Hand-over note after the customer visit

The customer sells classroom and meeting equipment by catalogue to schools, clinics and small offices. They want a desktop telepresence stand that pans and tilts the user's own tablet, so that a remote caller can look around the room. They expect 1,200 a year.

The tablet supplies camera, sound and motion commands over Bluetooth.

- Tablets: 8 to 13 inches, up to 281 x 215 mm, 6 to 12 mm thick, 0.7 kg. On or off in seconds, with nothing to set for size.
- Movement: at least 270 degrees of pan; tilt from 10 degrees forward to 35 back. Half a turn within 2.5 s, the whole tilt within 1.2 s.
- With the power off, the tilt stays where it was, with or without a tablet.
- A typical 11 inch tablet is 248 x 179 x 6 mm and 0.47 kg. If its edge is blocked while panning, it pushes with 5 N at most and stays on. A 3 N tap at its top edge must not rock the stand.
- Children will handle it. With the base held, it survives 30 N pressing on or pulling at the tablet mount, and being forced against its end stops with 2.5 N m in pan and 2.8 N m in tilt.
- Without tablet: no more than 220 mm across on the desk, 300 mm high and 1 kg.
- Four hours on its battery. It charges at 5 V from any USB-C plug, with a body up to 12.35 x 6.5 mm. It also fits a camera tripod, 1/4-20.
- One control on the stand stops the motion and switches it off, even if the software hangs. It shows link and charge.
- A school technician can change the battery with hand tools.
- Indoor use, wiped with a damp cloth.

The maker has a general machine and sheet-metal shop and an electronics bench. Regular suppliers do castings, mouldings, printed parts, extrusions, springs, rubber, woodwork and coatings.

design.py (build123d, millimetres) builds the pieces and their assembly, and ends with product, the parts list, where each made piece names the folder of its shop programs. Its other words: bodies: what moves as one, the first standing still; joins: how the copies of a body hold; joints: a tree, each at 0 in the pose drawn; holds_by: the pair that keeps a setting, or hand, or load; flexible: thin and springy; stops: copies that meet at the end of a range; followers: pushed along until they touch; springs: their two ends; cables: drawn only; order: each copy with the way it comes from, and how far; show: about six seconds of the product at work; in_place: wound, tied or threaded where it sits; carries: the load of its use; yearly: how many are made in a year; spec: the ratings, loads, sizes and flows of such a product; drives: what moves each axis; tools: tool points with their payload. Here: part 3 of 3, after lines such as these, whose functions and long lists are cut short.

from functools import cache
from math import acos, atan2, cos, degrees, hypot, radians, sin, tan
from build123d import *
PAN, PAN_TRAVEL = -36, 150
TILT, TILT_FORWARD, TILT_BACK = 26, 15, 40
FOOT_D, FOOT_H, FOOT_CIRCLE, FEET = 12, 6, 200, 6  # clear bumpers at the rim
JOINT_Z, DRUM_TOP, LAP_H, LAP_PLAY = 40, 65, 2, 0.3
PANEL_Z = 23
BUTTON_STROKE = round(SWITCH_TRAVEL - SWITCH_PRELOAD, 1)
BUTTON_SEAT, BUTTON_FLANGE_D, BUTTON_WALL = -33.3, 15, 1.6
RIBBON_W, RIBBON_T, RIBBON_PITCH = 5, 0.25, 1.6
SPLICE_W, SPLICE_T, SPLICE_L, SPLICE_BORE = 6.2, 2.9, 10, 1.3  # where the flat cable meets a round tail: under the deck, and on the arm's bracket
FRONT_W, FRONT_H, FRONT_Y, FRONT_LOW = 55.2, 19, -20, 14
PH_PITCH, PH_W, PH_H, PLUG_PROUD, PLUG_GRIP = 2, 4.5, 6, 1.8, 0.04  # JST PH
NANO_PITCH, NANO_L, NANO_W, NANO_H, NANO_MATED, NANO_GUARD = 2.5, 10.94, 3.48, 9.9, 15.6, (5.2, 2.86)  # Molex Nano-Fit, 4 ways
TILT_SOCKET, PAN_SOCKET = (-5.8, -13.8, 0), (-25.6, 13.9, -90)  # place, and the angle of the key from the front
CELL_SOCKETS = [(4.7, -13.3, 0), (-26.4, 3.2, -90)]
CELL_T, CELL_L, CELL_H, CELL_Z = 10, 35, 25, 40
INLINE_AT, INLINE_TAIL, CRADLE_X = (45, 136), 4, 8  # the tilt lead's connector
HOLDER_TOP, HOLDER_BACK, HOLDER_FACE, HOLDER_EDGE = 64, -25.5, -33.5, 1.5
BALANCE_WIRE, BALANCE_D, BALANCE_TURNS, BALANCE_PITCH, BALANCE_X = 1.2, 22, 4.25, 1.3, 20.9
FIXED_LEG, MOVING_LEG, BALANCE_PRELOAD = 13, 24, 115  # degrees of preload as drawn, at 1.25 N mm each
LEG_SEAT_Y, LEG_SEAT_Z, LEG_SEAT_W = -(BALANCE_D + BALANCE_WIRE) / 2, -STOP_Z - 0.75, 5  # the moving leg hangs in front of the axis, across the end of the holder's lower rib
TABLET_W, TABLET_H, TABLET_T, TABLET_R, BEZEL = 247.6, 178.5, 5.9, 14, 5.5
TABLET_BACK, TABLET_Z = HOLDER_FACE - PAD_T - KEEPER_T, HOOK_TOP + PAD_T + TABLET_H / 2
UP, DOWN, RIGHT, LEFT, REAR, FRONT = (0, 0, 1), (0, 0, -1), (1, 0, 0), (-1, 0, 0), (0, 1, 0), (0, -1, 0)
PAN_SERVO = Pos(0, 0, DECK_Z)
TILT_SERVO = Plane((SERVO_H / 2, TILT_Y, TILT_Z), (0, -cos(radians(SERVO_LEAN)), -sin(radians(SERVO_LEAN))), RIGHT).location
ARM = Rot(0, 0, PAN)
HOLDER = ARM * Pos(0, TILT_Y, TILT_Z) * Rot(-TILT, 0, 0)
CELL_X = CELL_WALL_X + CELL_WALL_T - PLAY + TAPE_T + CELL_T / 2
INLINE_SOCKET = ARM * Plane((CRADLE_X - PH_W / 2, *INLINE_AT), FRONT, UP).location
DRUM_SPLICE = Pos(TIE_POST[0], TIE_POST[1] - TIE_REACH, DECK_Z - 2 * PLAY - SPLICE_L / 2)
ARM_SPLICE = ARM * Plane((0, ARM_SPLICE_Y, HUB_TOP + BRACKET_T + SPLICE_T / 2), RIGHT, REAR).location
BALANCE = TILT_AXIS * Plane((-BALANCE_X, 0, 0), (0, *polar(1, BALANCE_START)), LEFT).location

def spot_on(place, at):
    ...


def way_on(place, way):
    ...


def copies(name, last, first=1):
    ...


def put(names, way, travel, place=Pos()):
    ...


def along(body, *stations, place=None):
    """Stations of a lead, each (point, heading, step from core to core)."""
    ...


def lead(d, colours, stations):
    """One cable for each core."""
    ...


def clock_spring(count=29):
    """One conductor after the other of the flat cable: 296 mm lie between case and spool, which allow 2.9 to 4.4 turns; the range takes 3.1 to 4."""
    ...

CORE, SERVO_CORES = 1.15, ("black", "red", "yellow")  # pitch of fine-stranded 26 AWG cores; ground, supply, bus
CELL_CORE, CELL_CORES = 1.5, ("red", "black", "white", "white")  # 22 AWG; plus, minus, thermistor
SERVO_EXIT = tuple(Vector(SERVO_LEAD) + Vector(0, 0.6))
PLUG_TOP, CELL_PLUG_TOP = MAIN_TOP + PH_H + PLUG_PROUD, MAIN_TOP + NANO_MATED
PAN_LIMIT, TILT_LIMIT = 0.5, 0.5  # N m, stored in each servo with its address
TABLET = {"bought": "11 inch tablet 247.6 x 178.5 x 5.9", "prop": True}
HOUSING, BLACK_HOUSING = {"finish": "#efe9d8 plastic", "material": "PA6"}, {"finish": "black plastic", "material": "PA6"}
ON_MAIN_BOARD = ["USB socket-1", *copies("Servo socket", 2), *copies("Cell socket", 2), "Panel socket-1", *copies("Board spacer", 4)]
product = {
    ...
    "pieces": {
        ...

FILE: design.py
        "Ribbon grommet": {"bought": "neutral-cure silicone potting", "material": "silicone", "finish": "white rubber", "grams": 0.02},
        "Cable tie": {"bought": "cable tie 2.5 x 100", **HOUSING, "grams": 0.1},
        "Splice tie": {"bought": "cable tie 2.5 x 100", **HOUSING, "grams": 0.1},
        "Cell socket": {"bought": "Molex Nano-Fit header 105309, 4 ways, 6.5 A", **BLACK_HOUSING, "grams": 0.6},
        "Cell plug": {"bought": "Molex Nano-Fit plug 105307, 4 ways, 6.5 A", **BLACK_HOUSING, "grams": 0.5},
        "Panel socket": {"bought": "board-to-board connector, right-angle socket 2 x 4, 2 mm pitch, 1 A", **BLACK_HOUSING, "grams": 0.4},
        "Panel header": {"bought": "board-to-board connector, surface-mount pin header 2 x 4, 2 mm pitch, 1 A", **BLACK_HOUSING, "grams": 0.2},
        "Tablet": {**TABLET, "finish": "#1b1c1f paint", "grams": 396},
        "Tablet display": {**TABLET, "finish": "#b9bdcc plastic", "grams": 70},
    },
    "bodies": {
        "drum": ["Base plate-1"],
        "arm": ["Pan servo output-1", "Spool-1", "Ribbon grommet-1", "Lead grommet-1", "Splice sleeve-2", "Splice tie-1", *copies("Horn screw", 4), "Pan bearing inner-1", "Pan hub-1", "Drive pin-1", "Cap-1", "Arm bracket-1", *copies("Cap screw", 4),
                "Top cover-1", "Lead socket-1", "Servo plug-3", "Arm shell right-1", "Arm shell left-1", "Slot liner-1", *copies("Arm screw", 3), "Tilt servo case-1",
                *copies("Tilt servo screw", 6), "Balance spring-1", "Idler pin-1", "Pressure spring-1", "Spring seat-1", "Shoulder screw-1"],
        "holder": ["Holder-1", "Tilt servo output-1", *copies("Horn screw", 8, 5), *copies("Horn sleeve", 4), "Friction bush-1", *copies("Magnet", 4), "Face pad-1",
                   *copies("Hook pad", 2), "Tablet plate-1", "Tablet-1", "Tablet display-1"],
        "button": ["Button-1"],
        "plunger": ["Switch plunger-1"],
    },

    "joins": [
        *[[name, "Base plate-1", "glue"] for name in copies("Foot", FEET)],
        ["Dowel-1", "Base plate-1", "press"],
        ["Tripod insert-1", "Lower shell-1", "press"],  # pressed in hot, so that its knurls melt into the boss
        *[[name, "Main board-1", "solder"] for name in ON_MAIN_BOARD],
        ["Panel header-1", "Front board-1", "solder"], ["Switch body-1", "Front board-1", "solder"],
        # the plugs hold by their contacts, friction locks and latches
        *[[f"{kind} plug-{k}", f"{kind} socket-{k}", "press"] for kind in ("Servo", "Cell") for k in (1, 2)],
        ["Panel header-1", "Panel socket-1", "press"], ["Servo plug-3", "Lead socket-1", "press"],
        ["Lead socket-1", "Arm shell right-1", "glue"], ["Ribbon grommet-1", "Spool-1", "glue"],
        *[["Cable tie-1", name, "tie"] for name in ("Frame-1", "Splice sleeve-1")], *[["Splice tie-1", name, "tie"] for name in ("Arm bracket-1", "Splice sleeve-2")],
        *[[name, "Pan hub-1", "press"] for name in ("Pan bearing inner-1", "Lead grommet-1")], ["Pan bearing outer-1", "Frame-1", "press"],
        *[[f"Cell tape-{k}", other, "glue"] for k in (1, 2) for other in ("Frame-1", f"Cell-{k}")],
        ["Top cover-1", "Cap-1", "snap"], *[[name, "Holder-1", "press"] for name in copies("Horn sleeve", 4)],
        *[[name, "Holder-1", "glue"] for name in (*copies("Magnet", 4), "Face pad-1", *copies("Hook pad", 2))],
        ["Tablet plate-1", "Tablet-1", "glue"], *[["Tablet plate-1", name, "magnet"] for name in copies("Magnet", 4)],
    ],
    "joints": [
        {"name": "pan", "type": "hinge", "on": "drum", "moves": "arm", "at": [0, 0, DRUM_TOP], "axis": UP, "range": [-PAN_TRAVEL - PAN, PAN_TRAVEL - PAN]},
        {"name": "tilt", "type": "hinge", "on": "arm", "moves": "holder", "at": spot_on(HOLDER, (0, 0, 0)), "axis": way_on(ARM, LEFT), "range": [-TILT_FORWARD - TILT, TILT_BACK - TILT],
         "holds_by": ["Friction bush-1", "Idler pin-1"]},
        {"name": "button", "type": "slide", "on": "drum", "moves": "button", "at": [0, BUTTON_SEAT, PANEL_Z], "axis": REAR, "range": [0, BUTTON_STROKE]},
        {"name": "plunger", "type": "slide", "on": "drum", "moves": "plunger", "at": [0, FRONT_Y, PANEL_Z], "axis": REAR, "range": [0, BUTTON_STROKE]},
    ],
    "followers": [{"joint": "plunger", "between": ["Switch plunger-1", "Button-1"], "toward": -1}],
    "stops": [
        {"joint": "button", "at": 0, "between": ["Button-1", "Lower shell-1"]},
        {"joint": "plunger", "at": BUTTON_STROKE, "between": ["Switch plunger-1", "Switch body-1"]},
    ],
    "springs": [{"copy": "Balance spring-1", "from": ["arm", spot_on(BALANCE, (BALANCE_D / 2, FIXED_LEG, 0))],
                 "to": ["holder", spot_on(BALANCE * Rot(0, 0, -360 * BALANCE_TURNS), (BALANCE_D / 2, LEG_SEAT_Z, BALANCE_TURNS * BALANCE_PITCH))]}],
    # The tilt stays where it is without power. Upright, the weight asks 0.02 N m empty and 0.29 with 0.7 kg; the balance spring gives 0.2 N m at the
    # forward end and 0.13 at the rear end; the friction bush holds 0.18 N m either way. The servo then moves against 0.36 N m at most.
    # The pan stalls at its limit, 4 N on the tablet's edge, before the stand lifts a foot (0.64 N m at mid-height) or the tablet leaves its magnets (0.76 N m).
    "drives": [
        {"joint": "pan", "by": ["Pan servo case-1", "Pan servo output-1"], "rated": 0.5, "peak": PAN_LIMIT, "speed": 90, "brake": False},
        {"joint": "tilt", "by": ["Tilt servo case-1", "Tilt servo output-1"], "rated": 0.5, "peak": TILT_LIMIT, "speed": 60, "brake": False},
    ],
    "tools": [{"on": "Holder-1", "at": spot_on(HOLDER, (0, TABLET_BACK - TABLET_T / 2, TABLET_Z)), "payload_kg": 0.7}],
    # Supply rails
    #   VBUS   5 V, 0.8 A from the USB-C socket J1, into the boost charger and balancer U1 (8.4 V, 0.4 A)
    #   VBAT   7.4 V, 850 mAh, 4.2 A from two protected cells at BT1 and BT2, in series on the board, through 6.5 A plugs and the 5 A fuse F1
    #   VSERVO VBAT behind the soft-starting load switch Q1, with 330 uF; laid out for both servos at full stall, 2.8 A, and 3.2 A from full cells
    #   +3V3   150 mA from the regulator U2, which the on/off controller U6 switches: for the radio controller U3, the bus buffer U4,
    #          the current amplifier U5, the heat cut-out U7 and the front board
    # Loads and inputs
    #   pan servo (motor, driver, encoder): J3, pan lead      tilt servo (motor, driver, encoder): J4, clock spring, tilt lead
    #   right cell: BT1; its thermistor makes U7 open Q1 at 50 C      left cell: BT2; its thermistor makes U1 stop charging
    #   four lights: U3, J5                                   button: U6, J5
    #   stop: a press of the button opens Q1 through D1, and after 2 s U6 switches all off; neither needs U3
    "cables": [
        # clock spring: a tail from the plug to the splice under the deck, the flat cable, and a tail from the splice on the bracket to the in-line socket;
        # the flat cable is folded out through the slots of case and spool, and is potted in the spool's; no joint lies under the hub
        *lead(1.1, SERVO_CORES, [
            *along("drum", ((*TILT_SOCKET[:2], PLUG_TOP), UP, (-PH_PITCH, 0, 0)), ((-5, -14.4, 32.5), (0.3, -0.1, 1), (-1.4, 0, 0.4))),
            *along("drum", *[((0, 0, z), UP, (-RIBBON_PITCH, 0, 0)) for z in (-SPLICE_L / 2, 0)], place=DRUM_SPLICE)]),
        *lead(RIBBON_T, SERVO_CORES[::-1], clock_spring()),
        *lead(1.1, SERVO_CORES[::-1], [
            *along("arm", *[((0, 0, z), UP, (-RIBBON_PITCH, 0, 0)) for z in (0, SPLICE_L / 2)], place=ARM_SPLICE),
            *along("arm", ((5.6, 32.4, 73.4), (1, 0.1, 0.3), (-0.1, 1.2, 0)), ((11.3, 33.6, 79.8), (0.2, 0.3, 1), (0, 1.15, -0.35)),
                   ((12.3, 39.5, 91), (0, 0.3, 1), (0, 1.1, -0.35)), ((12.3, 41, 111), UP, (0, CORE, 0)), ((9, 40.3, 122), (-0.5, 0, 1), (0, CORE, 0))),
            *along("arm", ((0, 0, -INLINE_TAIL), UP, (-PH_PITCH, 0, 0)), place=INLINE_SOCKET)]),
        # tilt lead
        *lead(1.1, SERVO_CORES, [
            *along("arm", ((0, 0, PH_H + PLUG_PROUD), UP, (PH_PITCH, 0, 0)), place=INLINE_SOCKET),
            *along("arm", ((6.5, 44.5, 158), (0.2, -0.15, 1), (0.8, -0.8, -0.3))),
            *along("arm", (SERVO_EXIT, FRONT, (0, 0, CORE)), place=ARM * TILT_SERVO)]),
        # pan lead, round the left cell
        *lead(1.1, SERVO_CORES, [
            *along("drum", (SERVO_EXIT, (-1, 0.7, 0), (0, 0, -CORE)), place=PAN_SERVO),
            *along("drum", ((-12, 31, 47), (-1, -0.35, 0), (0, 0, -CORE)), ((-18, 27.7, 46.5), (-1, -0.65, -0.2), (0.1, 0.1, -CORE)), ((-24.5, 21, 39), (-0.35, -0.6, -1), (0.3, 0.95, -0.7)),
                   ((*PAN_SOCKET[:2], PLUG_TOP), DOWN, (0, PH_PITCH, 0)))]),
        # each cell's own four leads, one to a way
        *lead(1.3, CELL_CORES, along(
            "drum", ((CELL_X, -CELL_L / 2, 47), FRONT, (0, 0, -CELL_CORE)), ((12, -25, 46.5), (-1, 0, -0.2), (0.25, 0.7, -1.3)), ((5, -19.5, 40), (-0.15, 1, -0.7), (1.8, 0, -0.4)),
            ((*CELL_SOCKETS[0][:2], CELL_PLUG_TOP), DOWN, (NANO_PITCH, 0, 0)))),
        *lead(1.3, CELL_CORES, along(
            "drum", ((-16.5, CELL_L / 2, 48.5), REAR, (0, 0, CELL_CORE)), ((-21.2, 22.4, 48.5), LEFT, (0, 0, CELL_CORE)), ((CELL_SOCKETS[1][0], CELL_L / 2, 48.5), FRONT, (0, 0, CELL_CORE)),
            ((*CELL_SOCKETS[1][:2], CELL_PLUG_TOP), DOWN, (0, -NANO_PITCH, 0)))),
    ],
    "order": [
        {"put": ["Lower shell-1"]},
        put("Tripod insert-1", DOWN, 10),
        {"put": ["Button-1"], "path": [[0, 3.5, 0], [0, 0, 35]]},
        {"put": ["Light guide-1"], "path": [[0, 2.9, 0], [0, 0, 35]]},
        put("Guide screw-1", UP, 30),
        # the drum's core is built and plugged up in the open, and goes into the shell as one
        {"group": "core", "steps": [
            {"put": ["Frame-1"]},
            put(["Pan servo case-1", "Pan servo output-1"], DOWN, 35),
            put(copies("Pan servo screw", 4), UP, 20),
            put("Coil case-1", UP, 15), put("Spool-1", UP, 15),  # they come together, with the flat cable wound between them
            {"put": ["Ribbon grommet-1"], "in_place": "poured"},
            put(copies("Horn screw", 4), UP, 20),
            put("Splice sleeve-1", DOWN, 35), put("Cable tie-1", DOWN, 35),
            {"group": "hub", "steps": [{"put": ["Pan hub-1"]}, put(["Pan bearing inner-1", "Pan bearing outer-1"], UP, 15)]},
            put("@hub", UP, 15),  # pressed home with its lug away from the stop; it clears the spool at any angle
            put("Drive pin-1", UP, 12),  # the hub is turned until the notch shows in the hole, and the pin is run in by hand
            put("Cell tape-1", RIGHT, 25), put("Cell tape-2", LEFT, 25),
            {"put": ["Cell-1"], "path": [[1.5, 0, 0], [0, 0, -30]]}, {"put": ["Cell-2"], "path": [[-1.5, 0, 0], [0, 0, -30]]},
            {"group": "main", "steps": [{"put": ["Main board-1"]}, put(ON_MAIN_BOARD, UP, 10)]},
            put("@main", DOWN, 20),
            put(copies("Board screw", 4), DOWN, 15),
            {"put": ["Servo plug-1", "Cell plug-2"], "path": [[0, 0, 8], [-20, 0, 0]]},
            {"put": ["Servo plug-2", "Cell plug-1"], "path": [[0, 0, 8], [0, -30, 0]]},
            {"group": "front", "steps": [{"put": ["Front board-1"]}, put(["Switch body-1", "Switch plunger-1"], FRONT, 10), put("Panel header-1", REAR, 10)]},
            put("@front", FRONT, 25)]},
        put("@core", UP, 35),
        put(copies("Frame screw", 4), DOWN, 45),
        put("Upper shell-1", UP, 35),
        put("Retainer-1", UP, 10),
        put(copies("Retainer screw", 3), UP, 15),
        put("Cap-1", UP, 10),
        put("Arm bracket-1", REAR, 65, ARM),
        put(copies("Cap screw", 4), UP, 25),
        put("Lead grommet-1", UP, 12),
        put("Splice sleeve-2", UP, 12),  # it came up through the hub with its lead
        {"put": ["Splice tie-1"], "in_place": "tied"},  # threaded through the bracket's two holes before that went in
        put("Top cover-1", UP, 22),
        {"group": "tilt drive", "steps": [
            {"put": ["Arm shell right-1"]},
            put(["Tilt servo case-1", "Tilt servo output-1"], LEFT, 35, ARM),
            put(copies("Tilt servo screw", 4), RIGHT, 10, ARM)]},
        put("@tilt drive", RIGHT, 40, ARM),
        put("Lead socket-1", LEFT, 25, ARM),  # its lead is laid up the right upright
        {"put": ["Servo plug-3"], "path": [[0, 0, 5], spot_on(ARM, (-25, 0, 0))]},
        {"put": ["Slot liner-1"], "path": [spot_on(ARM, (-1.27, 0, 0)), spot_on(ARM, (0, 30, 0))]},
        put("Arm shell left-1", LEFT, 40, ARM),
        put([*copies("Arm screw", 3), *copies("Tilt servo screw", 6, 5)], LEFT, 40, ARM),
        put("Balance spring-1", LEFT, 15, ARM),
        {"group": "holder", "steps": [
            {"put": ["Holder-1"]}, put(copies("Horn sleeve", 4), RIGHT, 10, ARM),
            put(copies("Magnet", 4), FRONT, 10, HOLDER), put("Face pad-1", FRONT, 25, HOLDER), put(copies("Hook pad", 2), UP, 5, HOLDER)]},
        put("@holder", FRONT, 45, HOLDER),  # leaning back as drawn; over its last 5 mm it pushes the balance spring's leg off the cup
        put(copies("Horn screw", 8, 5), RIGHT, 15, ARM),
        *[put(name, LEFT, 30, ARM) for name in ("Friction bush-1", "Idler pin-1")],
        {"group": "pressure", "steps": [{"put": ["Shoulder screw-1"]}, put("Spring seat-1", RIGHT, 25, ARM), put("Pressure spring-1", RIGHT, 25, ARM)]},
        put("@pressure", LEFT, 30, ARM),
        {"group": "base", "steps": [{"put": ["Base plate-1"]}, put("Dowel-1", UP, 10), put(copies("Foot", FEET), DOWN, 10)]},
        put("@base", DOWN, 10),
        put("Base screw-1", DOWN, 20),
        {"group": "tablet", "steps": [{"put": ["Tablet-1", "Tablet display-1"]}, put("Tablet plate-1", REAR, 10, HOLDER)]},
        put("@tablet", FRONT, 25, HOLDER),
    ],
    "show": [
        {"move": {"button": BUTTON_STROKE}, "seconds": 0.2},
        {"move": {"button": 0}, "light": True, "seconds": 0.2},
        {"move": {"pan": -PAN, "tilt": -TILT}, "seconds": 0.7},
        {"move": {"pan": 80 - PAN, "tilt": -TILT_FORWARD - TILT}, "seconds": 1.1},
        {"move": {"tilt": TILT_BACK - TILT}, "seconds": 1},
        {"move": {"pan": -80 - PAN, "tilt": -TILT}, "seconds": 2},
        {"move": {"pan": 0, "tilt": 0}, "seconds": 0.8},
    ],
    "carries": [{"on": ["Holder-1"], "newtons": 7}],
    "spec": {"grams": 860, "volts": 7.4, "watts": 1.5, "run_hours": 4, "mates": [["Tripod insert-1", "1/4-20"]],
             # a hand that presses the tablet on or pulls it straight off all four magnets, and turns it against the stops
             "loads": [*[{"on": "Holder-1", "newtons": 30, "way": way_on(ARM, way), "at": spot_on(HOLDER, (0, HOLDER_FACE, 0))} for way in (REAR, FRONT)],
                       {"joint": "pan", "newton_metres": 2.5}, {"joint": "tilt", "newton_metres": 2.8}]},
}
